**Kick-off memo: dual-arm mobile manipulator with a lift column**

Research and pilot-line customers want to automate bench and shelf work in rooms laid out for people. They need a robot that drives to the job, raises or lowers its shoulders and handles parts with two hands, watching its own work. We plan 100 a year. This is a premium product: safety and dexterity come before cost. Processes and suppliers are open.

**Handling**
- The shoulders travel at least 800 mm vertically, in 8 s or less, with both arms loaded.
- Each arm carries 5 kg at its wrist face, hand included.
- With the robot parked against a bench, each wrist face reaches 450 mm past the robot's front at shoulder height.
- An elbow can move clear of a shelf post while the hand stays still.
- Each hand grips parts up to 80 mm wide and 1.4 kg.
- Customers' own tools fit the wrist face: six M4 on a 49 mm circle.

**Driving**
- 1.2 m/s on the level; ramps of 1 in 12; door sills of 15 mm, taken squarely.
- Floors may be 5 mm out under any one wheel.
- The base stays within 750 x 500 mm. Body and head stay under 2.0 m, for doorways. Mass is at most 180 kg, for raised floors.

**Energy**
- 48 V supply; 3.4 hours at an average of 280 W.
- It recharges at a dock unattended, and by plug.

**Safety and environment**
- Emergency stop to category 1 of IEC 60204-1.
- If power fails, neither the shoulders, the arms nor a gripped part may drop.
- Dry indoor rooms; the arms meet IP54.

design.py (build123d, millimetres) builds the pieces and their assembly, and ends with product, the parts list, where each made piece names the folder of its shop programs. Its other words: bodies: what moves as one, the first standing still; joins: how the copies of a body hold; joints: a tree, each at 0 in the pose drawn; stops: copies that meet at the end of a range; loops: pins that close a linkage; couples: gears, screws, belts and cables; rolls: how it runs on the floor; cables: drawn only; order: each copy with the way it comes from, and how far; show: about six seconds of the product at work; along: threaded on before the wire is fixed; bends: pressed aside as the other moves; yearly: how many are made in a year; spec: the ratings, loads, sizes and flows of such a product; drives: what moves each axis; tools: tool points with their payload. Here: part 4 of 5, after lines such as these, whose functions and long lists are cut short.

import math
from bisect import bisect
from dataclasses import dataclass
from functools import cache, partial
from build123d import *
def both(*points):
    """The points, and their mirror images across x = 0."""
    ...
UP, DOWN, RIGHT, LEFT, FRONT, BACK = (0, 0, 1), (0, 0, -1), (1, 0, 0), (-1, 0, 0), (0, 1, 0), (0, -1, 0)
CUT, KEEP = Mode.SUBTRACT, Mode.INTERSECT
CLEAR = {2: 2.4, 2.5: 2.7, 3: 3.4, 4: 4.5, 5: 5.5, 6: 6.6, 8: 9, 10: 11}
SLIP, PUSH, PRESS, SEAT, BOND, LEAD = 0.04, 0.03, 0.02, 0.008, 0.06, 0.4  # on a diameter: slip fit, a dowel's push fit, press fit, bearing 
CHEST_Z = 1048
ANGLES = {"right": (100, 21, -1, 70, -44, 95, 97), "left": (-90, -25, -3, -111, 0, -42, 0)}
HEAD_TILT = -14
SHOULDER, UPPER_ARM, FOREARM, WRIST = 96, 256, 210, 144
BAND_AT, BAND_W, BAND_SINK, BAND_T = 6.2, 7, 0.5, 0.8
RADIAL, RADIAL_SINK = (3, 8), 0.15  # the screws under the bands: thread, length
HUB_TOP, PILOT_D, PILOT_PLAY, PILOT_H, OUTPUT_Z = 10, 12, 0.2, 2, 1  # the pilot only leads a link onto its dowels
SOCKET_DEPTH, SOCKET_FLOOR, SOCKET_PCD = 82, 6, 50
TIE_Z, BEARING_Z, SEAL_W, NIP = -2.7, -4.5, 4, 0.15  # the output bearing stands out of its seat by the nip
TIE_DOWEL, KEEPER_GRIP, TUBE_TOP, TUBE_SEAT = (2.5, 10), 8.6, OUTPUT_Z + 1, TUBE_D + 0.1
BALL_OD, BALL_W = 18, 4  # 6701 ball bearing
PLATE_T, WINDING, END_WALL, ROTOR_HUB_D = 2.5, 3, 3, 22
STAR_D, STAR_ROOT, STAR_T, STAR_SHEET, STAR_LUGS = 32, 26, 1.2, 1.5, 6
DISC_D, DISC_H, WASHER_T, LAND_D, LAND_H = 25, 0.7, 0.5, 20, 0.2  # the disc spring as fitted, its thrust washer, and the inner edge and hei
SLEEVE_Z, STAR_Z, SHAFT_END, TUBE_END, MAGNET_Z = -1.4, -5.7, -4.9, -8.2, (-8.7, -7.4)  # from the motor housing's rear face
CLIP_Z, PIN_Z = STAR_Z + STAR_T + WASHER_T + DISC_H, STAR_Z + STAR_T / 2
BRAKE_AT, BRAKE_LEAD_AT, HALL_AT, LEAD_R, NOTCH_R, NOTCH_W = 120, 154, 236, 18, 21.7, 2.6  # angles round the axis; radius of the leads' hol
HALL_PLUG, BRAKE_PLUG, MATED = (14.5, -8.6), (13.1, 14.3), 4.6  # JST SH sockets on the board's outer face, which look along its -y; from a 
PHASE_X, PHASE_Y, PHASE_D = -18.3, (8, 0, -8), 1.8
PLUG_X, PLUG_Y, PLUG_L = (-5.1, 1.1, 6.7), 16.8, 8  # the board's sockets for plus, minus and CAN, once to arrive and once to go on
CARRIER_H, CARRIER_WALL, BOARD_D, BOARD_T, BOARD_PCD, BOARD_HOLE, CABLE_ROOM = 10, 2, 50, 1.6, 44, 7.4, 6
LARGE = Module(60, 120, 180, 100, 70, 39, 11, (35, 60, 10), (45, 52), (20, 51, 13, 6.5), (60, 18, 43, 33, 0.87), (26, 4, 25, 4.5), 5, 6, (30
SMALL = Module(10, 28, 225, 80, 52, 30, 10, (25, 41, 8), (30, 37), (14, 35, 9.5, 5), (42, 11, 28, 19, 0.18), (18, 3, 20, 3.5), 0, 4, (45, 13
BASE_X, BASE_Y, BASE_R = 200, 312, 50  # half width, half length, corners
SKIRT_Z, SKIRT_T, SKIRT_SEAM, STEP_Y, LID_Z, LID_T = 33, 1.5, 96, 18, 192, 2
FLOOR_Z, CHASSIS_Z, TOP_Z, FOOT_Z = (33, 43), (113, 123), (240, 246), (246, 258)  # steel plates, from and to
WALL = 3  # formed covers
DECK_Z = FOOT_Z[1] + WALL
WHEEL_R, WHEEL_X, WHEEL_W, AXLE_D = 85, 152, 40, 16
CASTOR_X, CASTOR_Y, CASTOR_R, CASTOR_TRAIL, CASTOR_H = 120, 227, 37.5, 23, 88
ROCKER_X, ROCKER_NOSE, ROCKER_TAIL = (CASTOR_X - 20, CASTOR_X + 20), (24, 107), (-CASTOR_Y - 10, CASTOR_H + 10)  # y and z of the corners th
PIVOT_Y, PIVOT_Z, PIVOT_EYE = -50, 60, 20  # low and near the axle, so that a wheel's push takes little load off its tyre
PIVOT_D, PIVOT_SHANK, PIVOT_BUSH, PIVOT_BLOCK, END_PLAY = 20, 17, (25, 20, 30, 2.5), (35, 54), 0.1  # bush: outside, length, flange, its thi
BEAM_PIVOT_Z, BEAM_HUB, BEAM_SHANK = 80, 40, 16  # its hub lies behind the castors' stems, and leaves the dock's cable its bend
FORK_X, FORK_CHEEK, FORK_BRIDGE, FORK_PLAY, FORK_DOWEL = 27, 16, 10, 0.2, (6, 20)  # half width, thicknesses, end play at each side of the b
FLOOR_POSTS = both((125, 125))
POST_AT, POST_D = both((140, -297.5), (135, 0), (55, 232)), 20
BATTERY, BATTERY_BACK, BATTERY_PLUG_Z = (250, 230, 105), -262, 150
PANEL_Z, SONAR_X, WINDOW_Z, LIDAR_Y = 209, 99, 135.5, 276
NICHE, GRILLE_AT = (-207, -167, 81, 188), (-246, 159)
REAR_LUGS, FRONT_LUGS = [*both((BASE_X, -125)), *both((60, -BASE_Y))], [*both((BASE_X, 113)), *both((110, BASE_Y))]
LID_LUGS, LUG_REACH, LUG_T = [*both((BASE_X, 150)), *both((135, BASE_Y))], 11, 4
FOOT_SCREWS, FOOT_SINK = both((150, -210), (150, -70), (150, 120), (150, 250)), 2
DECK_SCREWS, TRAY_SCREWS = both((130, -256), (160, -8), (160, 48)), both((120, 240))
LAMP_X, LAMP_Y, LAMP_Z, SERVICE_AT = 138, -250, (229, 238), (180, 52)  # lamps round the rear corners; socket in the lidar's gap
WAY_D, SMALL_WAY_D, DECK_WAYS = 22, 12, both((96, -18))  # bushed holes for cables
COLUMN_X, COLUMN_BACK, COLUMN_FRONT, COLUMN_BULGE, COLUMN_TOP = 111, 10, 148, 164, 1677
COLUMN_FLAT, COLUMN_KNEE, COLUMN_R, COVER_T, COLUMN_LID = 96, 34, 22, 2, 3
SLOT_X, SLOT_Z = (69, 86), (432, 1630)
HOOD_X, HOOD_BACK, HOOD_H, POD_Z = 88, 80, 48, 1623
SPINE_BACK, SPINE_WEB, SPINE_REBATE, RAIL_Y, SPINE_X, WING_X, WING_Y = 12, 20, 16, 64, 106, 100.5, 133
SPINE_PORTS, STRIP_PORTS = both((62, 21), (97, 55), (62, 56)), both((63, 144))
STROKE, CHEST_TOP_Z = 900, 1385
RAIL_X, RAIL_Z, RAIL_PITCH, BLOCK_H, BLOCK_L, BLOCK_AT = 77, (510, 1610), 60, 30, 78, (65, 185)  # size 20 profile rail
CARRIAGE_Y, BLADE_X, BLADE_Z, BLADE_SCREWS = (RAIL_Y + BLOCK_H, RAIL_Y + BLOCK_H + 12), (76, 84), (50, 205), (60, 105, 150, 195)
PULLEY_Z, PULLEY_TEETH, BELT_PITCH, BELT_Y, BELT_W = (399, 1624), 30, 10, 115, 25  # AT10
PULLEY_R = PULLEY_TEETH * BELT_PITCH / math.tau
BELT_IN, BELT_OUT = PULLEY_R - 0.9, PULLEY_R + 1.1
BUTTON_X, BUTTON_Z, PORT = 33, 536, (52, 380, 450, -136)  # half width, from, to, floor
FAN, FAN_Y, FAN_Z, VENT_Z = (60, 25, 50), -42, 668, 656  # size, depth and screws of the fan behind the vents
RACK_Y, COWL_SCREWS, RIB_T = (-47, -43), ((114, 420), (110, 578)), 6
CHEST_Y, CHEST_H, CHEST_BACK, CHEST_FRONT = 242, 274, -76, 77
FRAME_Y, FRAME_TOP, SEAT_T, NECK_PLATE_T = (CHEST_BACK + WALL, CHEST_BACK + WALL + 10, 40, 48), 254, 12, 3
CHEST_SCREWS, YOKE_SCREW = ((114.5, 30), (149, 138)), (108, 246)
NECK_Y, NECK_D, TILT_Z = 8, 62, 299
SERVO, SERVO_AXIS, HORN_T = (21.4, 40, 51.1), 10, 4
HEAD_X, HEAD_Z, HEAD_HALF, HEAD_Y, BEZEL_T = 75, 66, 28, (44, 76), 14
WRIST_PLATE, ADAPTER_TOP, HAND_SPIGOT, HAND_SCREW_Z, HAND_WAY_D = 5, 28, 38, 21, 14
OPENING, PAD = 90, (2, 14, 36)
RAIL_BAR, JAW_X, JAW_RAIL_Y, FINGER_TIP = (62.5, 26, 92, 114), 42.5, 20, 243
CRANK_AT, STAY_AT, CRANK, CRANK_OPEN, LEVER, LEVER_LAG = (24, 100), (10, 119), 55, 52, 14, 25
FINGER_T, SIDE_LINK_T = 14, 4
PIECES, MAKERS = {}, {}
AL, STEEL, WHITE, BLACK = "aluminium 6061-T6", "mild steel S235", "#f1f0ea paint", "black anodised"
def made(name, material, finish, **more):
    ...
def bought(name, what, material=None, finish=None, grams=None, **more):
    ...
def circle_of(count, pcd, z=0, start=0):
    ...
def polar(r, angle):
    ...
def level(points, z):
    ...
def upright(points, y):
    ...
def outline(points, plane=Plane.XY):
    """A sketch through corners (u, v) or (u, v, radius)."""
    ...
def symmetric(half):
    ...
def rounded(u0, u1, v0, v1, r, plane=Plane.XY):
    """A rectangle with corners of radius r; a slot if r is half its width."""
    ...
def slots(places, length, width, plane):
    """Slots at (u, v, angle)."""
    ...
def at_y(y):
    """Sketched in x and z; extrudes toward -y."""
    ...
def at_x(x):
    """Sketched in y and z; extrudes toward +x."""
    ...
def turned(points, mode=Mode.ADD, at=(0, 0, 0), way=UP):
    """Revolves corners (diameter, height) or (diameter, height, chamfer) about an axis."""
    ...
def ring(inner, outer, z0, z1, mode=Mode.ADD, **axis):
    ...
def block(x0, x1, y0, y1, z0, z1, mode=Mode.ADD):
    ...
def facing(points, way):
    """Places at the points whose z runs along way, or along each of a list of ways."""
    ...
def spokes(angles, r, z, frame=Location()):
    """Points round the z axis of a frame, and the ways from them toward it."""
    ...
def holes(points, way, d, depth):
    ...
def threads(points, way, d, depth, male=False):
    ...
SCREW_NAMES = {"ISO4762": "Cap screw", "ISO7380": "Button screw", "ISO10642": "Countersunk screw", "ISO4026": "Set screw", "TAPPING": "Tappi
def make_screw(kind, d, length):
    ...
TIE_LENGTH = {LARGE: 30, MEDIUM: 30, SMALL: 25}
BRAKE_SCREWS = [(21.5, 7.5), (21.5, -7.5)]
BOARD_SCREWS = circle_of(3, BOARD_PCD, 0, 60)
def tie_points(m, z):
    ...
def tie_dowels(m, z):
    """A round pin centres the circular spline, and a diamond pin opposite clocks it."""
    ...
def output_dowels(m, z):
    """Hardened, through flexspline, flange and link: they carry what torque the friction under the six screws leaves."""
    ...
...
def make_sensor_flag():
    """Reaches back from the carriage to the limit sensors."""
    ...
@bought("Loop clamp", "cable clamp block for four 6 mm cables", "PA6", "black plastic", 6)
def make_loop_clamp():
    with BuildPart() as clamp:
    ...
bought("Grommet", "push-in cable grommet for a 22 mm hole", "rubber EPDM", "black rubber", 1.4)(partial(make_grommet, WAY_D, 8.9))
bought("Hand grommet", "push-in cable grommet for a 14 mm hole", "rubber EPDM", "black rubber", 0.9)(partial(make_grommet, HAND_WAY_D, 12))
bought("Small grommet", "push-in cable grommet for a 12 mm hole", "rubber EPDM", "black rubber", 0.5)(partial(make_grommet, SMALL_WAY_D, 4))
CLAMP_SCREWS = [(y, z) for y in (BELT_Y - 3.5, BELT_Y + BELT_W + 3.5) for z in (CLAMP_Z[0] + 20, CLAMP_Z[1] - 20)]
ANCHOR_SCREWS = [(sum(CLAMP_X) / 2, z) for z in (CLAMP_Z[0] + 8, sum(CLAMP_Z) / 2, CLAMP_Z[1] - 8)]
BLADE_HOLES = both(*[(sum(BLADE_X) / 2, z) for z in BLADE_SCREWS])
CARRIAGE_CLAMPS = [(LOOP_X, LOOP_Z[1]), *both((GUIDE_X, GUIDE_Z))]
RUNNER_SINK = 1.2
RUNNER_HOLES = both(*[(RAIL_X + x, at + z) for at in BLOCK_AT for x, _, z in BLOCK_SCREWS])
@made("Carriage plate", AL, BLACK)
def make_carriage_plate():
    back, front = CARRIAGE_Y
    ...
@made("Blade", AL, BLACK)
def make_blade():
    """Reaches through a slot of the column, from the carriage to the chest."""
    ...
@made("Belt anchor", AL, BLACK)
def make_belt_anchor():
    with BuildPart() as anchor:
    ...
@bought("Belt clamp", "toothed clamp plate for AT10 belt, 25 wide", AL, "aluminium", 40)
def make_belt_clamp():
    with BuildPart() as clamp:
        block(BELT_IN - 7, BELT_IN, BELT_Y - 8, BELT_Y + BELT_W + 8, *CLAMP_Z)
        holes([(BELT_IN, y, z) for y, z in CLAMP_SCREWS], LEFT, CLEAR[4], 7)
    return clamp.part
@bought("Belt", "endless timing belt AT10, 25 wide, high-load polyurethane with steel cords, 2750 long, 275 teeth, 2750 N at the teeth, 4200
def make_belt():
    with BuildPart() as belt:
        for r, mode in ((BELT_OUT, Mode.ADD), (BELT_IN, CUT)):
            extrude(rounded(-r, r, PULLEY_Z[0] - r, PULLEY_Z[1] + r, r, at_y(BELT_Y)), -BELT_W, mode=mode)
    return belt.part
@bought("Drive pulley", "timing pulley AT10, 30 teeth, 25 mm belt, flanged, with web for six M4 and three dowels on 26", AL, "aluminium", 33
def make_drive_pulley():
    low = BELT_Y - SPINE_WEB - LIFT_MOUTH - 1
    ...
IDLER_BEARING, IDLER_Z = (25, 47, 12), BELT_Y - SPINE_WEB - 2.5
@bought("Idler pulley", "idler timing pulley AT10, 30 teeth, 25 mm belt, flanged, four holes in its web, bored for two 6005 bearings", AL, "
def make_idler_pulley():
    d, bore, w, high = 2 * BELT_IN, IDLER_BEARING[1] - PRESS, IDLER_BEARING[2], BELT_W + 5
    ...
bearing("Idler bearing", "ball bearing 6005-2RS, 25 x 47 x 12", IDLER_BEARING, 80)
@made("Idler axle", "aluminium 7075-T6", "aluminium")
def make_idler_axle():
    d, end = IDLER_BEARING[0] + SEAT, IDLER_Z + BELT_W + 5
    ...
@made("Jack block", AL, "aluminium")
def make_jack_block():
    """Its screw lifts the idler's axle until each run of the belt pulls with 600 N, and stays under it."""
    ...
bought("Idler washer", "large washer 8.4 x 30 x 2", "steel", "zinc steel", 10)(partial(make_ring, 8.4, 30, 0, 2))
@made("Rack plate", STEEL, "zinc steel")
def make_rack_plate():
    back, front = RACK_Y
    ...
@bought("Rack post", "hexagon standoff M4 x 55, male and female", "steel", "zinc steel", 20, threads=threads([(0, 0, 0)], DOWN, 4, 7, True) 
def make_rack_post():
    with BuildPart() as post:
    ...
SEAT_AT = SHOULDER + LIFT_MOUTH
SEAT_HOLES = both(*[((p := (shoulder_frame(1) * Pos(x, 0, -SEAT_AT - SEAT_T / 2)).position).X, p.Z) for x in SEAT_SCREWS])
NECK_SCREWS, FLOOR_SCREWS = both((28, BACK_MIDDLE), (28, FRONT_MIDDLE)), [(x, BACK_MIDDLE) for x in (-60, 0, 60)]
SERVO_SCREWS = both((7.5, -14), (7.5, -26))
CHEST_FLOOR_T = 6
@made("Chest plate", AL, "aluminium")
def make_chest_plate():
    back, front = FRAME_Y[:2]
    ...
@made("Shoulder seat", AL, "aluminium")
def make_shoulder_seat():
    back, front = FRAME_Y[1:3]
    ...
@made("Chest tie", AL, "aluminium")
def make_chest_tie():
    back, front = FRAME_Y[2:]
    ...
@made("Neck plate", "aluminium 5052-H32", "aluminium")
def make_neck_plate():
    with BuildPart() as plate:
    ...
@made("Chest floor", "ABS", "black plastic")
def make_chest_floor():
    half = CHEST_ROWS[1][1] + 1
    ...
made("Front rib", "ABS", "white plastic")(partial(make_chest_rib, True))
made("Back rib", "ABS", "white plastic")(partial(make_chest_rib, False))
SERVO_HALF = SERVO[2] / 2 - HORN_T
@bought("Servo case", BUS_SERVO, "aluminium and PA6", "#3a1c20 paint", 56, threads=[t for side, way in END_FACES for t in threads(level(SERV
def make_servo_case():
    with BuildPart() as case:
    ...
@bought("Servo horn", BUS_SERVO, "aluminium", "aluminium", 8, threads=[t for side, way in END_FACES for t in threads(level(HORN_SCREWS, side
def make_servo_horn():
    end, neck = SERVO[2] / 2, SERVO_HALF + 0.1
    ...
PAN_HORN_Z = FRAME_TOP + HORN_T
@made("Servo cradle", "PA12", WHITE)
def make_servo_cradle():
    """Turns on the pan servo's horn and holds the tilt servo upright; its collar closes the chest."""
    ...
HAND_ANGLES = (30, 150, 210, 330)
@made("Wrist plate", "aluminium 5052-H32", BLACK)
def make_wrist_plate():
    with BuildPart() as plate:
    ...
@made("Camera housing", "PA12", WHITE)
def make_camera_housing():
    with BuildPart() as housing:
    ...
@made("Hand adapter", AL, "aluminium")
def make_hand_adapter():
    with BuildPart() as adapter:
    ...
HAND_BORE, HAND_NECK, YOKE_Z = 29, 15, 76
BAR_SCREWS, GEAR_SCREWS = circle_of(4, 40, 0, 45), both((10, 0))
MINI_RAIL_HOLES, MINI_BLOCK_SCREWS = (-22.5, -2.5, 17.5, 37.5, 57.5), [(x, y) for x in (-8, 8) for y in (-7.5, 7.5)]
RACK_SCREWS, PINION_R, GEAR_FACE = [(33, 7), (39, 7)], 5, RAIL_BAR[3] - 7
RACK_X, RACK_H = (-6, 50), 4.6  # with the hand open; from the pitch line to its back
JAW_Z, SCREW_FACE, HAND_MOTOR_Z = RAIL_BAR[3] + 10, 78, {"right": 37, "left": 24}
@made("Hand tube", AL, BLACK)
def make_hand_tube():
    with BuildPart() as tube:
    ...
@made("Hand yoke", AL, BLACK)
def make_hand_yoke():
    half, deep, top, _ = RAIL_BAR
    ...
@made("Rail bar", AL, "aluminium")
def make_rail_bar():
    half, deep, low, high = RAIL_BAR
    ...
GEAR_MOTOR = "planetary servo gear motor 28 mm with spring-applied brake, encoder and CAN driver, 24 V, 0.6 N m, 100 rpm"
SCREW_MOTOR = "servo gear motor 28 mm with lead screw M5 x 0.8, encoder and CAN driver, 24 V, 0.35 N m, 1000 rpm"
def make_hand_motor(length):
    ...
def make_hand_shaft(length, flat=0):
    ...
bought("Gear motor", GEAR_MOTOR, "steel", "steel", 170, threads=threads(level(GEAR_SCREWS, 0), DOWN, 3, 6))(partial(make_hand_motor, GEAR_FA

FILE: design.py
bought("Gear shaft", GEAR_MOTOR, "steel", "bright steel", 5)(partial(make_hand_shaft, JAW_Z - 1 - GEAR_FACE, 7))
bought("Screw motor", SCREW_MOTOR, "steel", "steel", 140, threads=threads(level(GEAR_SCREWS, 0), DOWN, 3, 6))(partial(make_hand_motor, SCREW_FACE - HAND_MOTOR_Z["left"]))
bought("Lead screw", SCREW_MOTOR, "steel", "bright steel", 9, threads=threads([(0, 0, 5)], UP, 5, 31, True))(partial(make_hand_shaft, 36))
RACK_SET = "rack and pinion set, module 0.5, pinion of 20 teeth with two racks 5 x 8 x 56"


@bought("Pinion", RACK_SET, "steel", "bright steel", 4)
def make_pinion():
    with BuildPart() as pinion:
        ring(5 + SLIP, 2 * PINION_R - 0.2, JAW_Z - 8, JAW_Z - 1)
        block(2 + SLIP / 2, 3, -2, 2, JAW_Z - 8, JAW_Z - 1)  # for the shaft's flat
    return pinion.part


@bought("Rack", RACK_SET, "steel", "blackened steel", 14, threads=threads(level(RACK_SCREWS, JAW_Z), DOWN, 2.5, 8))
def make_rack():
    with BuildPart() as rack:
        block(*RACK_X, PINION_R, PINION_R + RACK_H, JAW_Z - 8, JAW_Z)
        holes(level(RACK_SCREWS, JAW_Z), DOWN, 2.5, 8)
    return rack.part


MINI_RAIL = "profile rail and carriage miniature 9, long block, 90 long, 2.55 kN"


def mini_section(grow, x):
    return outline(symmetric([(4.5 + grow, 0), (4.5 + grow, 3 + grow), (3.6 + grow, 4.2), (4.5 + grow, 5.4 - grow), (4.5 + grow, 6.5 + grow)]), at_x(x))


@bought("Finger rail", MINI_RAIL, "bearing steel", "ground steel", 29)
def make_finger_rail():
    with BuildPart() as rail:
        extrude(mini_section(0, RAIL_BAR[0]), -90)
        holes([(x, 0, 0) for x in MINI_RAIL_HOLES], UP, 3.5, 3)
        holes([(x, 0, 3) for x in MINI_RAIL_HOLES], UP, 6, 4)
    return rail.part


@bought("Finger block", MINI_RAIL, "bearing steel", "ground steel", 16, threads=threads(level(MINI_BLOCK_SCREWS, 10), DOWN, 3, 3.5))
def make_finger_block():
    with BuildPart() as runner:
        block(-19.95, 19.95, -10, 10, 2, 10)
        extrude(mini_section(0.03, 0), 20, both=True, mode=CUT)
        holes(level(MINI_BLOCK_SCREWS, 10), DOWN, 3, 3.5)
    return runner.part


JAW_SCREWS = [(JAW_X + x, JAW_RAIL_Y + y) for x, y in MINI_BLOCK_SCREWS]
FINGER_X = (OPENING / 2 + PAD[0], OPENING / 2 + PAD[0] + 11)


@made("Jaw", AL, "aluminium")
def make_jaw():
    with BuildPart() as jaw:
        block(29, FINGER_X[1], 3.5, 32, JAW_Z, JAW_Z + 5)
        block(*FINGER_X, 3.5, 32, JAW_Z, JAW_Z + 10)
        holes(level(JAW_SCREWS, JAW_Z), UP, CLEAR[3], 10)
        holes(level(RACK_SCREWS, JAW_Z), UP, CLEAR[2.5], 5)
    return jaw.part


@made("Long finger", AL, BLACK)
def make_long_finger():
    foot = JAW_Z + 10
    with BuildPart() as finger:
        extrude(outline([(-16, foot), (32, foot), (32, foot + 12), (6.5, foot + 12, 3.2), (6.5, foot + 38, 10), (8.5, foot + 52, 10), (8.5, FINGER_TIP, 3), (-8.5, FINGER_TIP, 3), (-8.5, foot + 52, 20), (-16, foot + 38, 8)], at_x(FINGER_X[0])), FINGER_X[1] - FINGER_X[0])
        holes(level(JAW_SCREWS[2:], foot), UP, CLEAR[3], 12)
        holes([(FINGER_X[0], -3, foot + z) for z in (14, 32)], RIGHT, 4.5, 11)
    return finger.part


@made("Finger pad", "rubber", "black rubber")
def make_finger_pad():
    with BuildPart() as pad:
        extrude(rounded(-PAD[1] / 2, PAD[1] / 2, -PAD[2], 0, 2), PAD[0])
    return pad.part


# The left hand's linkage, in x and z of its right half
SWING = Vector(polar(CRANK, 90 - CRANK_OPEN))
CRANK_END, STAY_END = Vector(CRANK_AT) + SWING, Vector(STAY_AT) + SWING
LEVER_ARM = Vector(polar(LEVER, 180 - CRANK_OPEN + LEVER_LAG))
LEVER_END = Vector(CRANK_AT) + LEVER_ARM
CRANK_SHUT = math.degrees(math.asin((SWING.X - OPENING / 2) / CRANK))
NUT_STROKE = LEVER_END.Y - CRANK_AT[1] - polar(LEVER, CRANK_SHUT - LEVER_LAG)[1]
PIN_D, ROOT_D, PALM, PALM_FLOOR, LINK_TIP = 4, 5, (34, 22.5, 132), 83, 208
PALM_SLOT, PALM_WELL = FINGER_T / 2 + SIDE_LINK_T + 0.2, SCREW_FACE - HAND_NECK


@made("Palm", "aluminium 7075-T6", BLACK)
def make_palm():
    half, deep, top = PALM
    with BuildPart() as palm:
        extrude(outline(symmetric([(half - 7, ADAPTER_TOP), (half, ADAPTER_TOP + 18, 10), (half, top - 22, 10), (16, top, 8)]), at_y(0)), deep, both=True)
        ring(0, HAND_SPIGOT - SLIP, HAND_NECK, ADAPTER_TOP)
        block(-half, half, -PALM_SLOT, PALM_SLOT, PALM_FLOOR, top, CUT)
        holes([(0, 0, HAND_NECK)], UP, HAND_BORE, PALM_WELL)
        holes([(0, 0, PALM_FLOOR)], DOWN, 7, 5)
        holes(level(GEAR_SCREWS, PALM_FLOOR), DOWN, CLEAR[3], 5)
        holes(upright(both(CRANK_AT, STAY_AT), deep), BACK, ROOT_D - PRESS, 2 * deep)
        holes(*spokes(HAND_ANGLES, HAND_SPIGOT / 2, HAND_SCREW_Z), 3, 6)
    return palm.part


def make_side_link(points):
    """A flat link through pin holes; it runs on the pin at its root, and the others are pressed in."""
    with BuildPart() as link:
        with BuildSketch():
            for end in points:
                SlotCenterPoint(end / 2, end, 10)
            Circle(5.5)
        extrude(amount=SIDE_LINK_T)
        holes([(0, 0, 0)], UP, ROOT_D + 0.1, SIDE_LINK_T)
        holes([tuple(p) for p in points], UP, PIN_D - PRESS, SIDE_LINK_T)
    return link.part


made("Finger crank", "aluminium 7075-T6", BLACK)(partial(make_side_link, [SWING, LEVER_ARM]))
made("Finger stay", "aluminium 7075-T6", BLACK)(partial(make_side_link, [SWING]))


@made("Link finger", AL, BLACK)
def make_link_finger():
    face, a, b = FINGER_X[0], CRANK_END, STAY_END
    with BuildPart() as finger:
        extrude(outline([(face, LINK_TIP), (face, b.Y - 3, 4), (a.X - 1, a.Y - 10, 5), (a.X + 10, a.Y - 1, 5), (face + 12, b.Y + 12, 10), (face + 6, LINK_TIP, 2)], at_y(0)), FINGER_T / 2, both=True)
        holes([(p.X, FINGER_T / 2, p.Y) for p in (a, b)], BACK, PIN_D + 0.1, FINGER_T)
    return finger.part


@made("Cross nut", "phosphor bronze", "bronze")
def make_cross_nut():
    """Runs on the lead screw; a pin of each crank lies in its slots."""
    with BuildPart() as nut:
        block(-16, 16, -FINGER_T / 2, FINGER_T / 2, -5.5, 5.5)
        extrude(slots(both((10.6, 0, 0)), 7.4, PIN_D + 0.1, at_y(0)), FINGER_T, both=True, mode=CUT)
        holes([(0, 0, 5.5)], DOWN, 5, 11)
    return nut.part


def make_pin(length, d=PIN_D):
    with BuildPart() as pin:
        turned([(0, 0), (d, 0, LEAD), (d, length, LEAD), (0, length)])
    return pin.part


bought("Palm pin", "ISO2338 5x45")(partial(make_pin, 45, ROOT_D))
bought("Link pin", "ISO2338 4x22")(partial(make_pin, 22))


# ---------------------------------------------------------------- Where every copy sits, and how it gets there

PLACES, BODIES, ORDER = {}, {"base": []}, []
JOINS, JOINTS, COUPLES, DRIVES, STOPS, LOOPS, TOOLS, CABLES, WHEELS = [], [], [], [], [], [], [], [], []
CHEST = Pos(0, CHEST_Y, CHEST_Z)


def listed(v):
    return [round(c, 5) for c in v]

class Bench:
    """Steps of assembly in one frame; what is put down belongs to one body unless another is named."""

    def __init__(self, steps, frame=Location(), body="base"):
        self.steps, self.frame, self.body = steps, frame, body

    def at(self, frame=Location(), body=None):
        return Bench(self.steps, self.frame * frame, body or self.body)

    def aside(self, body=None):
        return Bench([], self.frame, body or self.body)

    def point(self, p=(0, 0, 0)):
        return listed((self.frame * Pos(p)).position)

    def way(self, v):
        return listed((self.frame * Pos(Vector(v).normalized())).position - self.frame.position)

    def copy(self, name, place=Location(), body=None):
        PLACES.setdefault(name, []).append(self.frame * place)
        BODIES.setdefault(body or self.body, []).append(copy := f"{name}-{len(PLACES[name])}")
        return copy

    def step(self, copies, way=None, travel=40, **how):
        self.steps.append({"put": list(copies), **({"from": self.way(way), "travel": travel} if way else {}), **how})
        return copies

    def put(self, name, way=None, travel=40, place=Location(), body=None, **joins):
        copy = self.step([self.copy(name, place, body)], way, travel)[0]
        JOINS.extend([copy, other, how] for how, other in joins.items())
        return copy

    def take(self, name, group, way, travel):
        ORDER.append({"group": name, "steps": group.steps})
        self.step([f"@{name}"], way, travel)

    def screws(self, kind, d, length, points, way, sunk=0):
        """Screws that bear at the points and come from way, or from each of a list of ways. Those in metal are set with medium threadlocker."""
        size = f"{'' if kind == 'TAPPING' else 'M'}{d}x{length}"
        name = f"{SCREW_NAMES[kind]} {size}"
        if name not in PIECES:
            bought(name, f"{kind} {size}")(partial(make_screw, kind, d, length))
        for some, one_way in [([p], w) for p, w in zip(points, way)] if isinstance(way, list) else [(points, way)]:
            self.step([self.copy(name, place) for place in facing(some, one_way)], tuple(one_way), length + sunk + 2)

    def dowels(self, d, length, points, way, host):
        name = f"Dowel {d}x{length}"
        if name not in PIECES:
            bought(name, f"hardened and ground dowel pin ISO 8734, {d} m6 x {length}", "bearing steel 100Cr6", "bright steel")(partial(make_pin, length, d))
        pins = self.step([self.copy(name, Pos(p)) for p in points], way, length + 2)
        JOINS.extend([pin, host, "press"] for pin in pins)
        return pins

    def radial_screws(self, m, z):
        points, ways = spokes(m.radial, m.skin - BAND_SINK - RADIAL_SINK, z)
        self.screws("ISO10642", *RADIAL, points, [-w for w in ways])

    def band(self, m, z):
        self.radial_screws(m, z)
        self.step([self.copy(f"Band {m.torque}", Pos(0, 0, z))], in_place="opened")  # stretched over the link into its groove

    def bearing(self, name, z, way, travel, inner_body, outer_body=None):
        return self.step([self.copy(f"{name} inner", Pos(0, 0, z), inner_body), self.copy(f"{name} outer", Pos(0, 0, z), outer_body)], way, travel)

    def units(self, plate, length):
        for name, u in UNITS.items():
            if u.on == plate:
                spot = self.at(UNIT_PLANES[plate].location * u.place)
                spot.put(name, UP, 10)
                spot.screws("ISO4762", 3, length, level(u.ears, EAR_T), UP)

    def grommets(self, name, points, way, plate):
        for place in facing(points, way):
            self.put(name, way, 12, place, press=plate)

    def loop_clamp(self):
        self.put("Loop clamp", FRONT, 10)
        self.screws("ISO4762", 3, 16, both((LOOP_SCREW_X, 12, 0)), FRONT)

    def panel_part(self, name, nut, wall):
        self.put(name, UP, 45)
        self.put(nut, DOWN, 36, Pos(0, 0, -wall))

    def joint(self, name, kind, moves, axis=UP, at=(0, 0, 0), on=None, **more):
        JOINTS.append({"name": name, "type": kind, "on": on or self.body, "moves": moves, "at": self.point(at), "axis": self.way(axis), **more})

    def via(self, p, way, body=None):
        """A point of a cable."""
        return [body or self.body, self.point(p), self.way(way)]


def cable(d, through, finish="black rubber"):
    CABLES.append({"d": d, "finish": finish, "through": through})


def round_the_rim(rear, angle, socket):
    """Loose wires of 0.5 mm: through a notch of the board, and in a loop over its outer face to their plug."""
    face, notch = -CARRIER_H - BOARD_T, Vector(polar(NOTCH_R, angle))
    plug = Vector(-socket[0], socket[1] - MATED)
    crown = (notch + plug) / 2 + Vector(0, -1, face - 2.8)
    return [rear.via((notch.X, notch.Y, face + BOARD_T / 2), DOWN), rear.via(crown, plug - notch), rear.via((plug.X, plug.Y, face - 1.5), FRONT)]


def joint_module(bench, m, name, output, turn=0):
    """Builds a module aside, with its output turned to the joint's angle, and slides it into its link. Returns stator and rotor."""
    size, spin = m.torque, f"{name} rotor"
    front = bench.aside()
    out = front.at(Rot(0, 0, turn), output)
    housing = front.put(f"Bearing housing {size}")
    inner, _ = front.bearing(f"Output bearing {size}", m.gear_top, DOWN, 15, output)  # the tie screws clamp its outer ring
    out.put(f"Bearing shim {size}", UP, 10, Pos(0, 0, BEARING_Z))
    flange = out.put(f"Output flange {size}", UP, 20, press=inner)
    front.put(f"Seal {size}", UP, 10, press=housing)
    round_at, diamond_at = tie_dowels(m, m.gear_top - TIE_DOWEL[1] / 2)
    front.dowels(*TIE_DOWEL, [round_at], DOWN, housing)
    front.put("Diamond pin", DOWN, TIE_DOWEL[1] + 2, Plane(diamond_at, Vector(diamond_at) - Vector(round_at), UP).location, press=housing)
    out.dowels(*m.dowel, output_dowels(m, OUTPUT_Z + m.output[3] - m.dowel[1]), UP, flange)
    flex = out.put(f"Flexspline {size}", DOWN, 10)
    out.screws("ISO4762", 2, 12, keepers(m, m.gear_top + KEEPER_GRIP), UP, 8)
    tube = out.put(f"Cable tube {size}", DOWN, 35, glue=flange)

    spindle = bench.aside(spin)
    shaft = spindle.put(f"Rotor shaft {size}")
    rotor = spindle.put(f"Rotor {size}", UP, 40, glue=shaft)
    spindle.put("Tube bush", DOWN, 20, Pos(0, 0, m.bush_top), press=shaft)

    unit = bench.aside()
    case = unit.put(f"Motor housing {size}")
    stator = unit.put(f"Stator {size}", UP, 35, glue=case)
    rear_rings = unit.bearing("Rotor bearing", m.rear + END_WALL - BALL_W, UP, 40, spin)
    unit.take(f"{name} spindle", spindle, UP, 45)
    front_rings = unit.bearing("Rotor bearing", m.plate_top - 1 - BALL_W, UP, 20, spin)
    unit.put(f"Bearing plate {size}", UP, 20, Pos(0, 0, m.plate_top), press=case)
    JOINS.extend([ring_in, shaft, "press"] for ring_in, _ in (rear_rings, front_rings))
    wave = unit.put(f"Wave generator {size}", UP, 12, body=spin, press=shaft)

    rear = unit.at(Pos(0, 0, m.rear))
    clutch = rear.aside(spin)
    hub = clutch.put("Encoder hub", press=shaft)
    clutch.put("Motor encoder ring", DOWN, 10, glue=hub)
    star = clutch.put("Encoder star", UP, 10, Pos(0, 0, STAR_Z), f"{name} star")
    washer = clutch.put("Thrust washer", UP, 10, Pos(0, 0, STAR_Z + STAR_T))
    clutch.put(f"Disc spring {size}", UP, 10, Pos(0, 0, CLIP_Z - DISC_H))
    clutch.step([clutch.copy("Circlip", Pos(0, 0, CLIP_Z))], in_place="opened")
    clutch.joint(f"{name} star", "hinge", f"{name} star", at=(0, 0, PIN_Z), holds_by=[washer, star])
    rear.take(f"{name} encoder hub", clutch, DOWN, 15)  # pressed while the reducer is open, with the shaft's front end on the anvil

    unit.put(f"Circular spline {size}", UP, 15)
    unit.take(f"{name} output", front, UP, 65)
    unit.screws("ISO4762", 2.5, TIE_LENGTH[m], tie_points(m, TIE_Z), UP)
    rear.put("Output encoder ring", DOWN, 10, body=output, press=tube)  # it pulls off again, and the tie screws then open the reducer
    b, side = WRIST_BRAKE if m is SMALL else ARM_BRAKE, rear.at(Rot(0, 0, BRAKE_AT))
    side.step([side.copy(f"{b.name} solenoid"), side.copy(f"{b.name} pin", body=f"{name} brake")], DOWN, 12)
    side.joint(f"{name} brake", "slide", f"{name} brake", LEFT, (STAR_D / 2, 0, PIN_Z), range=[0, b.stroke], holds_by="load")
    side.screws("ISO4762", 2, 4, level(BRAKE_SCREWS, -1), DOWN)
    rear.put("Board carrier", DOWN, 12)
    flipped = Pos(0, 0, -CARRIER_H) * Rot(0, 180, 0)
    board = rear.put("Driver board", DOWN, 10, flipped)
    rear.put("Board bush", DOWN, 10, flipped, press=board)
    unit.screws("ISO4762", 2, 14, level(BOARD_SCREWS, m.board_top), DOWN)
    for start, y in zip(PHASE_WAYS, PHASE_Y):  # these stand through the board, and are soldered from outside
        cable(PHASE_D, [rear.via((*start, END_WALL + 0.5), DOWN), rear.via((*start, 0), DOWN), rear.via((-PHASE_X, y, -CARRIER_H), DOWN)], "#d8b400 plastic")
    cable(1.6, [*[rear.via((*polar(LEAD_R, HALL_AT), z), DOWN) for z in (END_WALL + 0.5, 0)], *round_the_rim(rear, HALL_AT, HALL_PLUG)], "#d8b400 plastic")
    cable(1.2, [side.via((20.5, 5, -4.5), FRONT), *round_the_rim(rear, BRAKE_LEAD_AT, BRAKE_PLUG)], "#2050b0 plastic")
    bench.take(f"{name} module", unit, UP, m.depth + 5)
    bench.joint(spin, "hinge", spin)
    COUPLES.append({"follows": spin, "drive": name, "ratio": -m.ratio, "between": [wave, flex], "unit": True})
    return [stator, rotor]


def output_screws(bench, m, more=0):
    pcd, thread, length, floor = m.output
    bench.screws("ISO4762", thread, length + more, circle_of(6, pcd, OUTPUT_Z + floor + more), UP)


@dataclass(frozen=True)
class Core:
    """One of the four loose leads through an arm. Each has plugs of its own, which pass the joints' bores one after the other."""

    d: float
    finish: str
    x: float  # side by side in the links
    bunched: tuple  # in the cable tube


BUS = (Core(2.1, "#b02020 plastic", 3, (1.3, -1.1)), Core(2.1, "black plastic", 0.9, (-1.1, -1.3)), Core(1.6, "#208040 plastic", -3, (-1.4, 1)))  # plus, minus, CAN pair
COAX = Core(2, "grey plastic", -1.2, (1, 1.3))


def board_plug(bench, m, side, core):
    """The sockets look at the board's middle: power and bus arrive on side 1, and go on from the other."""
    return bench.via((-PLUG_X[BUS.index(core)], side * (PLUG_Y - PLUG_L / 2), m.board_top - 1.7), (0, -side, -0.2))


def arriving(end):
    return [*end[:2], [-c for c in end[2]]]


def behind_board(bench, m, x):
    return bench.via((x, -17, m.board_top - CABLE_ROOM + 1.4), FRONT)


def through_module(bench, output, m, core, more):
    """The leads fill a third of the tube, and wind loosely round each other as the joint turns."""
    return [bench.via((*core.bunched, m.board_top), UP), output.via((*core.bunched, OUTPUT_Z + PILOT_H + more), UP)]


def depth_camera(bench):
    bench.step([bench.copy("Depth camera"), bench.copy("Camera glass")], FRONT, 35)


def fit_castor(bench, name):
    fork, roll = f"{name} swivel", f"{name} wheel"
    parts = bench.step([bench.copy("Castor stem"), bench.copy("Castor fork", body=fork), bench.copy("Castor wheels", body=roll)], DOWN, 12)
    bench.joint(fork, "hinge", fork, at=(0, 0, CASTOR_H - 6))
    bench.joint(roll, "hinge", roll, LEFT, (0, -CASTOR_TRAIL, CASTOR_R), fork)
    WHEELS.append([roll, parts[2]])


def build_rocker(base, side, hand):
    wheel, name, outward = f"{hand} wheel", f"{hand} rocker", (side, 0, 0)
    arm = base.aside(name)
    rocker = arm.put("Rocker", place=Pos(side * CASTOR_X, 0))
    for x, way in zip(ROCKER_X, ((-side, 0, 0), outward)):
        arm.put("Pivot bush", way, 25, facing([(side * x, PIVOT_Y, PIVOT_Z)], way)[0], press=rocker)
    inside, outside = [facing([(side * (PIVOT_X + k * PIVOT_BLOCK[0] / 2), PIVOT_Y, PIVOT_Z)], (side * k, 0, 0))[0] for k in (-1, 1)]
    arm.put("Pivot pin", outward, 85, outside, "base")
    drive = arm.at(Pos(0, 0, WHEEL_R) * Rot(0, 0, 90 - 90 * side))
    axle, _, hub, _, tyre = drive.step([drive.copy("Wheel axle"), drive.copy("Wheel brake"), *[drive.copy(part, body=wheel) for part in ("Wheel hub", "Brake lining", "Tyre")]], RIGHT, 50)
    drive.screws("ISO4026", 8, 10, level(AXLE_SCREWS, AXLE_FLAT + 10), UP)
    swing = [rocker_swing(ROCKER_TAIL), rocker_swing(ROCKER_NOSE)]  # keeps the tyre down on a 20 mm step, and at the foot and the crest of a 5 degree ramp
    base.joint(f"{hand} suspension", "hinge", name, RIGHT, (side * CASTOR_X, PIVOT_Y, PIVOT_Z), range=swing)
    STOPS.extend({"joint": f"{hand} suspension", "at": end, "between": [rocker, "Chassis plate-1"]} for end in swing)
    arm.joint(wheel, "hinge", wheel, LEFT, (side * WHEEL_X, 0, WHEEL_R))
    DRIVES.append({"joint": wheel, "by": [axle, hub], "rated": 12, "peak": 30, "speed": round(math.degrees(1500 / WHEEL_R)), "brake": True})
    WHEELS.append([wheel, tyre])
    fit_castor(arm.at(Pos(side * CASTOR_X, -CASTOR_Y)), f"{hand} rear castor")
    base.take(name, arm, outward, 90)
    base.at(inside).put("Pivot washer", UP, 10)
    base.at(inside).screws("ISO4762", 8, 20, [(0, 0, 2)], UP)


def build_beam(deck):
    """Beam, castors and fork are put together aside, and hung under the chassis plate."""
    name = "castor beam"
    arm, axle = deck.aside(name), deck.aside()
    beam = arm.put("Castor beam")
    for k, way in ((-1, BACK), (1, FRONT)):
        arm.put("Pivot bush", way, 25, facing([(0, FORK_Y + k * BEAM_HUB / 2, BEAM_PIVOT_Z)], way)[0], press=beam)
    swing = [-beam_swing(), beam_swing()]  # takes up a twisted floor, so that both tyres keep their load; short, so that a lean ends early on the outer castor
    deck.joint("front suspension", "hinge", name, FRONT, (0, FORK_Y, BEAM_PIVOT_Z), range=swing)
    STOPS.extend({"joint": "front suspension", "at": end, "between": [beam, "Chassis plate-1"]} for end in swing)
    for hand, (x, y) in zip(("right", "left"), FRONT_CASTORS):
        fit_castor(arm.at(Pos(x, y)), f"{hand} front castor")
    fork = axle.put("Beam fork")
    axle.dowels(*FORK_DOWEL, level(FORK_DOWELS, CHASSIS_Z[0] - FORK_BRIDGE), UP, fork)
    axle.take(name, arm, DOWN, 55)
    shoulder = FORK_Y - FORK_GAP / 2
    axle.put("Beam pin", FRONT, 80, facing([(0, shoulder, BEAM_PIVOT_Z)], FRONT)[0])
    behind = axle.at(facing([(0, shoulder - FORK_CHEEK, BEAM_PIVOT_Z)], BACK)[0])
    behind.put("Pivot washer", UP, 10)
    behind.screws("ISO4762", 8, 20, [(0, 0, 2)], UP)
    deck.take("front axle", axle, DOWN, 20)
    deck.screws("ISO10642", 8, 20, level(FORK_SCREWS, CHASSIS_Z[1] - 0.2), UP)


def build_base(base):
    base.put("Floor plate")
    for x, y in FLOOR_POSTS:
        base.put("Floor post", UP, 10, Pos(x, y, FLOOR_Z[1]))
    for side in (1, -1):
        base.put("Pivot block", UP, 10, Pos(side * PIVOT_X, PIVOT_Y))
    base.screws("ISO10642", 8, 20, level(FRAME_SCREWS, FLOOR_Z[0]), DOWN)
    base.units("floor", 8)
    build_rocker(base, 1, "right")
    build_rocker(base, -1, "left")

    deck = base.aside()
    deck.grommets("Grommet", CHASSIS_WAYS, UP, deck.put("Chassis plate"))
    for x, y in POST_AT:
        deck.put("Post", UP, 10, Pos(x, y, CHASSIS_Z[1]))
    deck.screws("ISO10642", 8, 20, level(POST_AT, CHASSIS_Z[0]), DOWN)
    dock = base.aside()
    dock.put("Dock funnel")
    dock.put("Dock contacts", FRONT, 40, Pos(0, DOCK_Y, DOCK_MIDDLE))
    dock.screws("ISO4762", 3, 8, both((28, DOCK_Y - 3, DOCK_MIDDLE)), BACK)
    deck.take("dock", dock, DOWN, 20)
    deck.screws("ISO4762", 4, 12, level(DOCK_SCREWS, CHASSIS_Z[0] - 5), DOWN)
    build_beam(deck)
    base.take("chassis", deck, UP, 130)
    base.screws("ISO10642", 8, 20, level(FRAME_SCREWS, CHASSIS_Z[1] - 0.2), UP)
    base.put("Battery strap", UP, 10, Pos(0, STRAP_Y))
    base.screws("ISO4762", 4, 10, both((STRAP_X, STRAP_Y, CHASSIS_Z[1] + STRAP_T)), UP)
    base.put("Battery", BACK, BASE_Y + BATTERY_BACK + BATTERY[1] + 5)
    base.screws("ISO4762", 5, 12, level(BATTERY_SCREWS, CHASSIS_Z[1] + BATTERY_FOOT), UP)
    base.units("chassis", 8)
    eye = base.aside()
    eye.put("Camera bracket")
    depth_camera(eye.at(Pos(0, BASE_CAMERA_Y, WINDOW_Z)))
    eye.screws("ISO4762", 3, 5, [(x, BASE_CAMERA_Y - BRACKET_T, WINDOW_Z) for x, _, _ in CAMERA_HOLES], BACK)
    base.take("base camera", eye, UP, 20)
    base.screws("ISO4762", 4, 10, level(BRACKET_SCREWS, CHASSIS_Z[1] + BRACKET_T), UP)

    # Each skirt slides off lengthwise with its fittings, and lays the electrics bare; its screws are reached from below
    rear, front, under = base.aside(), base.aside(), CHASSIS_Z[0] - LUG_T
    rear_skirt, front_skirt = rear.put("Rear skirt"), front.put("Front skirt")
    for bench, skirt, name, lugs, z in ((rear, rear_skirt, "Skirt lug", REAR_LUGS, under), (front, front_skirt, "Skirt lug", FRONT_LUGS, under), (front, front_skirt, "Lid lug", LID_LUGS, LID_Z - LUG_T)):
        for x, y in lugs:
            bench.at(lug_frame(x, y, z)).put(name, RIGHT, 10, weld=skirt)
    niche = base.aside()
    well = niche.put("Switch niche")
    niche.put("Main switch", RIGHT, 45, Pos(NICHE_X, NICHE_Y, SWITCH_Z), snap=well)
    niche.at(facing([(NICHE_X, NICHE_Y, CHARGE_Z)], RIGHT)[0]).panel_part("Charging socket", "Start nut", 2)
    rear.take("switch niche", niche, LEFT, 20)
    JOINS.append([well, rear_skirt, "glue"])
    rear.put("Speaker", LEFT, 5, facing([(BASE_X - SKIRT_T, *GRILLE_AT)], RIGHT)[0], glue=rear_skirt)
    rear.at(Pos(0, 0, PANEL_Z) * at_y(-BASE_Y).location).panel_part("Stop button", "Stop nut", SKIRT_T)
    for side, turn, hand in ((1, 0, "Right"), (-1, 180, "Left")):
        rear.put(f"{hand} corner lamp", (side, -1, 0), 30, glue=rear_skirt)
        rear.put("Sonar", BACK, 20, Pos(side * SONAR_X, 0, PANEL_Z) * at_y(-BASE_Y).location, glue=rear_skirt)
        rear.at(Rot(0, 0, turn)).put("Wheel arch", RIGHT, 20, glue=rear_skirt)
    front.put("Contact edge", FRONT, 80, glue=front_skirt)
    rear.at(Rot(0, 0, 180)).put("Contact edge", FRONT, 80, glue=rear_skirt)
    base.take("rear skirt", rear, BACK, BASE_Y + SKIRT_SEAM + 5)
    base.take("front skirt", front, FRONT, BASE_Y - SKIRT_SEAM + 5)
    base.screws("ISO4762", 4, 10, lug_screws(REAR_LUGS + FRONT_LUGS, under), DOWN)
    lid = base.aside()
    lid.grommets("Small grommet", [SERVICE_WAY], UP, lid.put("Base lid"))
    service = lid.at(Pos(*SERVICE_AT, LID_Z + LID_T))
    service.put("Service socket", UP, 10)
    service.screws("ISO4762", 3, 8, level(SERVICE_SCREWS, EAR_T), UP)
    service.step([service.copy("Nut M3", Pos(p)) for p in level(SERVICE_SCREWS, -LID_T - 2.4)], DOWN, 6)
    lid.put("Lidar", UP, 10, Pos(0, LIDAR_Y, LID_Z + LID_T))
    lid.screws("ISO4762", 3, 8, level(LIDAR_SCREWS, LID_Z + LID_T + 3), UP)
    lid.step([lid.copy("Nut M3", Pos(p)) for p in level(LIDAR_SCREWS, LID_Z - 2.4)], DOWN, 6)
    base.take("base lid", lid, UP, 60)
    base.screws("ISO7380", 4, 6, lug_screws(LID_LUGS, LID_Z + LID_T), UP)
    top = base.aside()
    top.grommets("Grommet", level(DECK_WAYS, TOP_Z[0]), DOWN, top.put("Top plate"))
    base.take("top plate", top, UP, 10)
    base.screws("ISO10642", 6, 16, level(POST_AT, TOP_Z[1]), UP)

def build_column(base):
    """Returns the bench of the lift's module."""
    mast = base.aside()
    mast.grommets("Grommet", level(DECK_WAYS, FOOT_Z[1]), UP, mast.put("Foot plate"))
    mast.grommets("Grommet", upright(SPINE_WAYS, SPINE_BACK), BACK, mast.put("Spine", UP, 10))
    mast.at(Pos(LOOP_X, SPINE_WEB, LOOP_Z[0])).loop_clamp()
    mast.screws("ISO10642", 8, 35, level(SPINE_PORTS, FOOT_Z[0]), DOWN)
    base.take("mast", mast, UP, 10)
    base.screws("ISO10642", 6, 16, level(FOOT_SCREWS, FOOT_Z[1] - FOOT_SINK), UP, FOOT_SINK)
    base.put("Deck", UP, COLUMN_TOP - TOP_Z[1] + 5)
    for side in (1, -1):
        rail = base.at(Pos(side * RAIL_X, RAIL_Y))
        rail.put("Rail", FRONT, 75)
        rail.screws("ISO4762", 5, 16, [(0, 9, z) for z in RAIL_HOLES], FRONT)
        low, high = [rail.put("Rail block", UP, COLUMN_TOP - CHEST_Z, Pos(0, 0, CHEST_Z + z), "chest") for z in BLOCK_AT]
        buffers = [rail.put("Buffer", FRONT, 10, facing([(0, 0, z)], FRONT)[0]) for z in BUFFER_Z]
        rail.screws("ISO4762", 8, 30, [(0, BUFFER_L, z) for z in BUFFER_Z], FRONT)
    travel = [CHEST_TOP_Z - STROKE - CHEST_Z, CHEST_TOP_Z - CHEST_Z]
    base.joint("lift", "slide", "chest", at=(0, CARRIAGE_Y[0], CHEST_Z + sum(BLOCK_AT) / 2), range=travel)
    STOPS.extend({"joint": "lift", "at": end, "between": pair} for end, pair in zip(travel, ([low, buffers[0]], [high, buffers[1]])))
    for z in SENSOR_Z:
        base.put("Limit sensor", FRONT, 20, Pos(SENSOR_X, SPINE_WEB, z))
        base.screws("ISO4762", 3, 10, [(SENSOR_X, SPINE_WEB + 3, z + dz) for dz in (-14, 14)], FRONT)

    drive = base.at(PULLEY_FRAMES[0] * Pos(0, 0, LIFT_MOUTH) * Rot(0, 0, 180))
    socket(drive)
    motor = joint_module(drive, LARGE, "lift pulley", "lift pulley")
    drive.radial_screws(LARGE, -BAND_AT)
    pulley = drive.put("Drive pulley", UP, 10, body="lift pulley")
    output_screws(drive.at(body="lift pulley"), LARGE)
    drive.joint("lift pulley", "hinge", "lift pulley")
    DRIVES.append({"joint": "lift", "by": motor, "rated": round(LARGE.torque / PULLEY_R * 1000, -1), "peak": round(LARGE.peak / PULLEY_R * 1000, -2), "speed": 150, "brake": True})

    top = base.at(PULLEY_FRAMES[1])
    axle = top.put("Idler axle", UP, 10)
    top.screws("ISO4762", 6, 16, level(IDLER_SCREWS, IDLER_FOOT), UP)  # run in loosely, and tightened through the pulley once the belt is taut
    top.put("Jack block", UP, 10)
    top.screws("ISO4762", 5, 20, level(JACK_SCREWS, JACK[2]), UP)
    rings = [top.bearing("Idler bearing", IDLER_Z, UP, 40, None, "idler")]
    idler = top.put("Idler pulley", UP, 40, Pos(0, 0, IDLER_Z), "idler")
    rings.append(top.bearing("Idler bearing", IDLER_Z + BELT_W + 5 - IDLER_BEARING[2], UP, 20, None, "idler"))
    JOINS.extend(pair for inner, outer in rings for pair in ([inner, axle, "press"], [outer, idler, "press"]))
    top.put("Idler washer", UP, 10, Pos(0, 0, IDLER_Z + BELT_W + 5))
    top.screws("ISO7380", 8, 16, [(0, 0, IDLER_Z + BELT_W + 7)], UP)
    top.joint("idler", "hinge", "idler", at=(0, 0, IDLER_Z))

    lift = base.at(Pos(0, 0, CHEST_Z), "chest")
    carriage = lift.aside()
    carriage.put("Carriage plate")
    for side in (1, -1):
        carriage.put("Blade", FRONT, 10, Pos(side * sum(BLADE_X) / 2, 0))
    carriage.put("Belt anchor", FRONT, 10)
    for x, z in CARRIAGE_CLAMPS:
        carriage.at(Pos(x, CARRIAGE_Y[0], z) * Rot(0, 0, 180)).loop_clamp()
    carriage.put("Sensor flag", BACK, 10)
    carriage.screws("ISO10642", 4, 20, upright(FLAG_SCREWS, CARRIAGE_Y[1] - 0.2), FRONT)
    carriage.screws("ISO10642", 4, 20, upright(BLADE_HOLES + ANCHOR_SCREWS, CARRIAGE_Y[0] + 0.2), BACK)
    lift.take("carriage", carriage, FRONT, 60)
    lift.screws("ISO4762", 5, 16, upright(RUNNER_HOLES, CARRIAGE_Y[1] - RUNNER_SINK), FRONT)
    belt = base.step([base.copy("Belt")], in_place="wound")[0]  # laid over both pulleys with the idler down
    top.screws("ISO4762", 6, 35, [(0, -IDLER_FOOT_D / 2 - 35, JACK_Z)], BACK)
    clamp = lift.put("Belt clamp", LEFT, 10)
    lift.screws("ISO4762", 4, 16, [(BELT_IN - 7, y, z) for y, z in CLAMP_SCREWS], LEFT)
    COUPLES.append({"follows": "lift pulley", "drive": "lift", "ratio": -math.degrees(1 / PULLEY_R), "between": [pulley, clamp], "belt": belt})
    COUPLES.append({"follows": "idler", "drive": "lift pulley", "between": [idler, pulley], "belt": belt})
    return drive


def socket(bench):
    cup = bench.aside()
    cup.grommets("Small grommet", [(0, BAND_SINK - LARGE.skin, LARGE.board_top - 6)], BACK, cup.put("Joint socket"))
    bench.take(f"socket {len(PLACES['Joint socket'])}", cup, UP, 10)
    bench.screws("ISO4762", 6, 12, level(SOCKET_SCREWS, -SOCKET_DEPTH), UP)


def close_column(base):
    for hand in ("Right", "Left"):
        base.put(f"{hand} outer brush", FRONT, 50, glue="Spine-1")
    for side, name in ((1, "Right cheek"), (-1, "Left cheek")):
        cheek = base.aside()
        shell = cheek.put(name)
        cheek.put("Cheek rib", BACK, 10, rib_place(side, COLUMN_BACK), glue=shell)
        base.take(name.lower(), cheek, (side, 0, 0), 60)
    base.screws("ISO4762", 4, 12, upright(both(*CHEEK_SCREWS), COLUMN_BACK), BACK)
    base.put("Column nose", UP, 20)
    base.screws("ISO4762", 5, 20, level(NOSE_SCREWS, FOOT_Z[1] + 10), UP)
    cover = base.put("Column cover", UP, COLUMN_TOP - COVER_FOOT + 5)
    base.screws("ISO7380", 4, 8, upright(COVER_SCREWS, COLUMN_BACK), BACK)
    strip = base.put("Front strip", UP, COLUMN_TOP - SLOT_Z[0] + 5)
    for hand in ("Right", "Left"):
        base.put(f"{hand} brush strip", FRONT, 35, glue=strip)
    top = base.at(Pos(0, 0, LID_Z_TOP))
    top.grommets("Small grommet", [(*LID_WAY, 0)], UP, top.put("Column lid", UP, 10, Pos(0, 0, -COLUMN_LID)))
    top.screws("ISO7380", 8, 16, level(SPINE_PORTS[:4], 0), UP)
    top.screws("ISO7380", 4, 12, level(STRIP_PORTS, 0), UP)
    hood = top.aside()
    shell = hood.put("Camera hood")
    hood.put("Column camera", BACK, 10, Plane((0, COLUMN_BULGE - 6, HOOD_H / 2), RIGHT, FRONT).location, glue=shell)
    top.take("hood", hood, UP, 10)
    top.screws("ISO4762", 3, 6, level(HOOD_SCREWS, 3), UP)
    rear = base.at(Pos(0, 0, POD_Z) * at_y(COLUMN_BACK).location)
    pod = rear.aside()
    shell = pod.put("Camera pod")
    pod.put("Column camera", DOWN, 15, Pos(0, 0, 6), glue=shell)
    rear.take("rear camera", pod, UP, 10)
    JOINS.append([shell, cover, "glue"])


def rib_place(side, back):
    """A flat rib stood upright, from y = back forward; the left one is the right one turned over."""
    return Plane((0, back + RIB_T * (side > 0), 0), (side, 0, 0), (0, -side, 0)).location


def build_control_box(base):
    base.step([base.copy("Rack post", place) for place in facing(upright(RACK_POSTS, SPINE_BACK), BACK)], BACK, 10)
    rack = base.aside()
    rack.grommets("Grommet", upright(RACK_WAYS, RACK_Y[1]), FRONT, rack.put("Rack plate"))
    rack.units("rack front", 5)
    base.take("rack", rack, BACK, 60)
    base.screws("ISO10642", 4, 12, upright(RACK_POSTS, RACK_Y[0]), BACK)
    base.units("rack back", 5)
    box, ports = base.aside(), base.aside()
    cowl = box.put("Cowl")
    for side in (1, -1):
        box.put("Cowl rib", FRONT, 70, rib_place(side, RACK_Y[0] - RIB_T), glue=cowl)
    box.put("Port well", BACK, 50, glue=cowl)
    vent = base.aside()
    vent.put("Fan duct", glue=cowl)
    fan = vent.at(Plane((0, FAN_Y, FAN_Z), RIGHT, FRONT).location)
    fan.put("Fan", UP, 10)
    fan.screws("ISO4762", 3, 30, level(FAN_SCREWS, FAN[1]), UP)
    fan.step([fan.copy("Nut M3", Pos(p)) for p in level(FAN_SCREWS, -DUCT_T - 2.4)], DOWN, 6)
    box.take("fan", vent, FRONT, 70)
    panel = ports.at(Pos(0, 0, PORT_Z) * at_y(PORT[3]).location)
    panel.put("Port plate")
    panel.put("Port sockets", DOWN, 10)
    panel.screws("ISO7380", 3, 6, level(SOCKET_EARS, 1.5), UP)
    box.take("ports", ports, BACK, 60)
    box.screws("TAPPING", 2.9, 9.5, upright(PORT_SCREWS, PORT[3] - 1.5), BACK)
    box.at(desk_frame(-BUTTON_X) * Pos(0, 0, TRIM_GAP)).panel_part("Stop button", "Stop nut", WALL + TRIM_GAP)
    box.at(desk_frame(BUTTON_X) * Pos(0, 0, TRIM_GAP)).panel_part("Start button", "Start nut", WALL + TRIM_GAP)
    base.take("cowl", box, BACK, 150)
    base.screws("ISO4762", 4, 10, upright(both(*COWL_SCREWS), RACK_Y[0] - RIB_T), BACK, 90)
    for turn in (0, 180):
        base.at(Pos(0, COLUMN_BACK - 2.7) * Rot(0, 0, turn)).put("Seam bead", RIGHT, 10, glue=cowl)
    base.screws("ISO7380", 4, 12, level(DECK_SCREWS, DECK_Z), UP)
    base.put("Tray", UP, 20, Pos(0, 0, DECK_Z))
    base.screws("ISO7380", 4, 12, level(TRAY_SCREWS, DECK_Z + WALL), UP)


def shell_with_ribs(chest, name, rib, back):
    half = chest.aside()
    shell = half.put(name)
    for side in (1, -1):
        half.put(rib, FRONT if back else BACK, 15, rib_place(side, back), glue=shell)
    return half


def build_chest(chest):
    """Returns the motors of both first axes."""
    frame = chest.aside()
    frame.put("Chest plate")
    for side in (1, -1):
        seat = shoulder_frame(side) * Pos(0, 0, -SEAT_AT)
        frame.put("Shoulder seat", FRONT, 10, seat if side > 0 else seat * Pos(0, 0, -SEAT_T) * Rot(0, 180, 0))
    frame.screws("ISO10642", 5, 20, upright(SEAT_HOLES, FRAME_Y[0] + 0.2), BACK)
    frame.take("chest back", shell_with_ribs(chest, "Chest back", "Back rib", -RIB_T), BACK, 90)
    frame.screws("ISO10642", 3, 10, upright(SHELL_SCREWS, CHEST_BACK), BACK)
    chest.take("chest frame", frame, FRONT, 20)
    chest.screws("ISO4762", 4, 16, upright(BLADE_HOLES, FRAME_Y[1] - 4.5), FRONT)
    chest.units("chest back", 8)
    motors = {}
    for side, hand in ((1, "right"), (-1, "left")):
        shoulder = chest.at(first_frame(side))
        socket(shoulder)
        motors[hand] = joint_module(shoulder, LARGE, f"{hand} J1", f"{hand} link 1", ANGLES[hand][0] + 90 * side)
        shoulder.radial_screws(LARGE, -BAND_AT)
    chest.put("Chest tie", FRONT, 10)
    chest.screws("ISO10642", 5, 16, upright(SEAT_HOLES, FRAME_Y[3]), FRONT)
    floor = chest.aside()
    floor.put("Chest floor")
    floor.units("chest floor", 8)
    chest.take("chest floor", floor, DOWN, 70)
    chest.screws("ISO7380", 4, 12, level(FLOOR_SCREWS, -CHEST_FLOOR_T), DOWN)
    return motors


def build_neck(chest, neck, head):
    top = chest.aside()
    top.put("Neck plate")
    pan = top.at(Pos(0, NECK_Y, FRAME_TOP - SERVO_HALF))
    servo = pan.step([pan.copy("Servo case"), pan.copy("Servo horn", body="neck")], DOWN, 10)
    pan.screws("ISO4762", 2, 8, level(SERVO_SCREWS, SERVO_HALF + NECK_PLATE_T), UP)
    pan.joint("head pan", "hinge", "neck", range=[-80, 80])
    DRIVES.append({"joint": "head pan", "by": servo, "rated": 2, "peak": 2, "speed": 18})
    chest.take("neck plate", top, UP, 60)
    chest.screws("ISO4762", 4, 10, level(NECK_SCREWS, FRAME_TOP + NECK_PLATE_T), UP)
    neck.put("Servo cradle", UP, 30)
    neck.screws("ISO4762", 2, 6, level(HORN_SCREWS, PAN_HORN_Z + 3), UP)
    servo = neck.step([neck.copy("Servo case", Pos(0, 0, TILT_Z) * Plane.YZ.location), head.copy("Servo horn", Plane.YZ.location)], UP, 20)
    neck.screws("ISO4762", 2, 8, [(-SERVO_HALF - 3, x, TILT_Z + y) for x, y in SERVO_SCREWS[2:]], LEFT, 8)
    neck.joint("head tilt", "hinge", "head", RIGHT, (0, 0, TILT_Z), range=[-60 - HEAD_TILT, 60 - HEAD_TILT])
    DRIVES.append({"joint": "head tilt", "by": servo, "rated": 2, "peak": 2, "speed": 18})


def close_chest(chest):
    chest.take("chest front", shell_with_ribs(chest, "Chest front", "Front rib", 0), FRONT, 90)
    chest.screws("TAPPING", 2.9, 13, upright(both(*CHEST_SCREWS), -RIB_T), BACK, 80)
    for side, hand in ((1, "Right"), (-1, "Left")):
        yoke = chest.aside()
        cover = yoke.put(f"{hand} shoulder cover")
        yoke.put(f"{hand} shoulder trim", DOWN, 40, glue=cover)
        chest.take(f"{hand.lower()} shoulder cover", yoke, (side, 0, 1), 40)
    chest.screws("ISO4762", 3, 6, level(both(YOKE_POST), FRAME_TOP + NECK_PLATE_T + 3), UP)
    chest.screws("TAPPING", 2.9, 9.5, upright(both(YOKE_SCREW), CHEST_BACK), BACK)


def first_frame(side):
    """The first axis's module, with its cable inlet toward the neck."""
    return shoulder_frame(side) * Pos(0, 0, -SHOULDER) * Rot(0, 0, -90 * side)


def build_head(head):
    face, skull = head.aside(), head.aside()
    face.put("Head bezel")
    depth_camera(face.at(Pos(0, HEAD_CAMERA_Y, HEAD_Z)))
    face.screws("ISO4762", 3, 6, [(x, HEAD_CAMERA_Y - 3, HEAD_Z) for x, _, _ in CAMERA_HOLES], BACK)
    skull.put("Neck")
    skull.take("face", face, FRONT, 40)
    skull.put("Head dome", UP, 40)
    skull.screws("TAPPING", 2.9, 16, level(HEAD_SCREWS, HEAD_Z - 10), DOWN)
    points, ways = temples(TEMPLE_SINK)
    skull.screws("TAPPING", 2.2, 6.5, points, [-w for w in ways])
    head.take("head", skull, UP, 40)
    for side in (1, -1):
        head.screws("ISO4762", 2, 6, [(side * (SERVO[2] / 2 + 3), y, z) for y, z in HORN_SCREWS], (side, 0, 0))
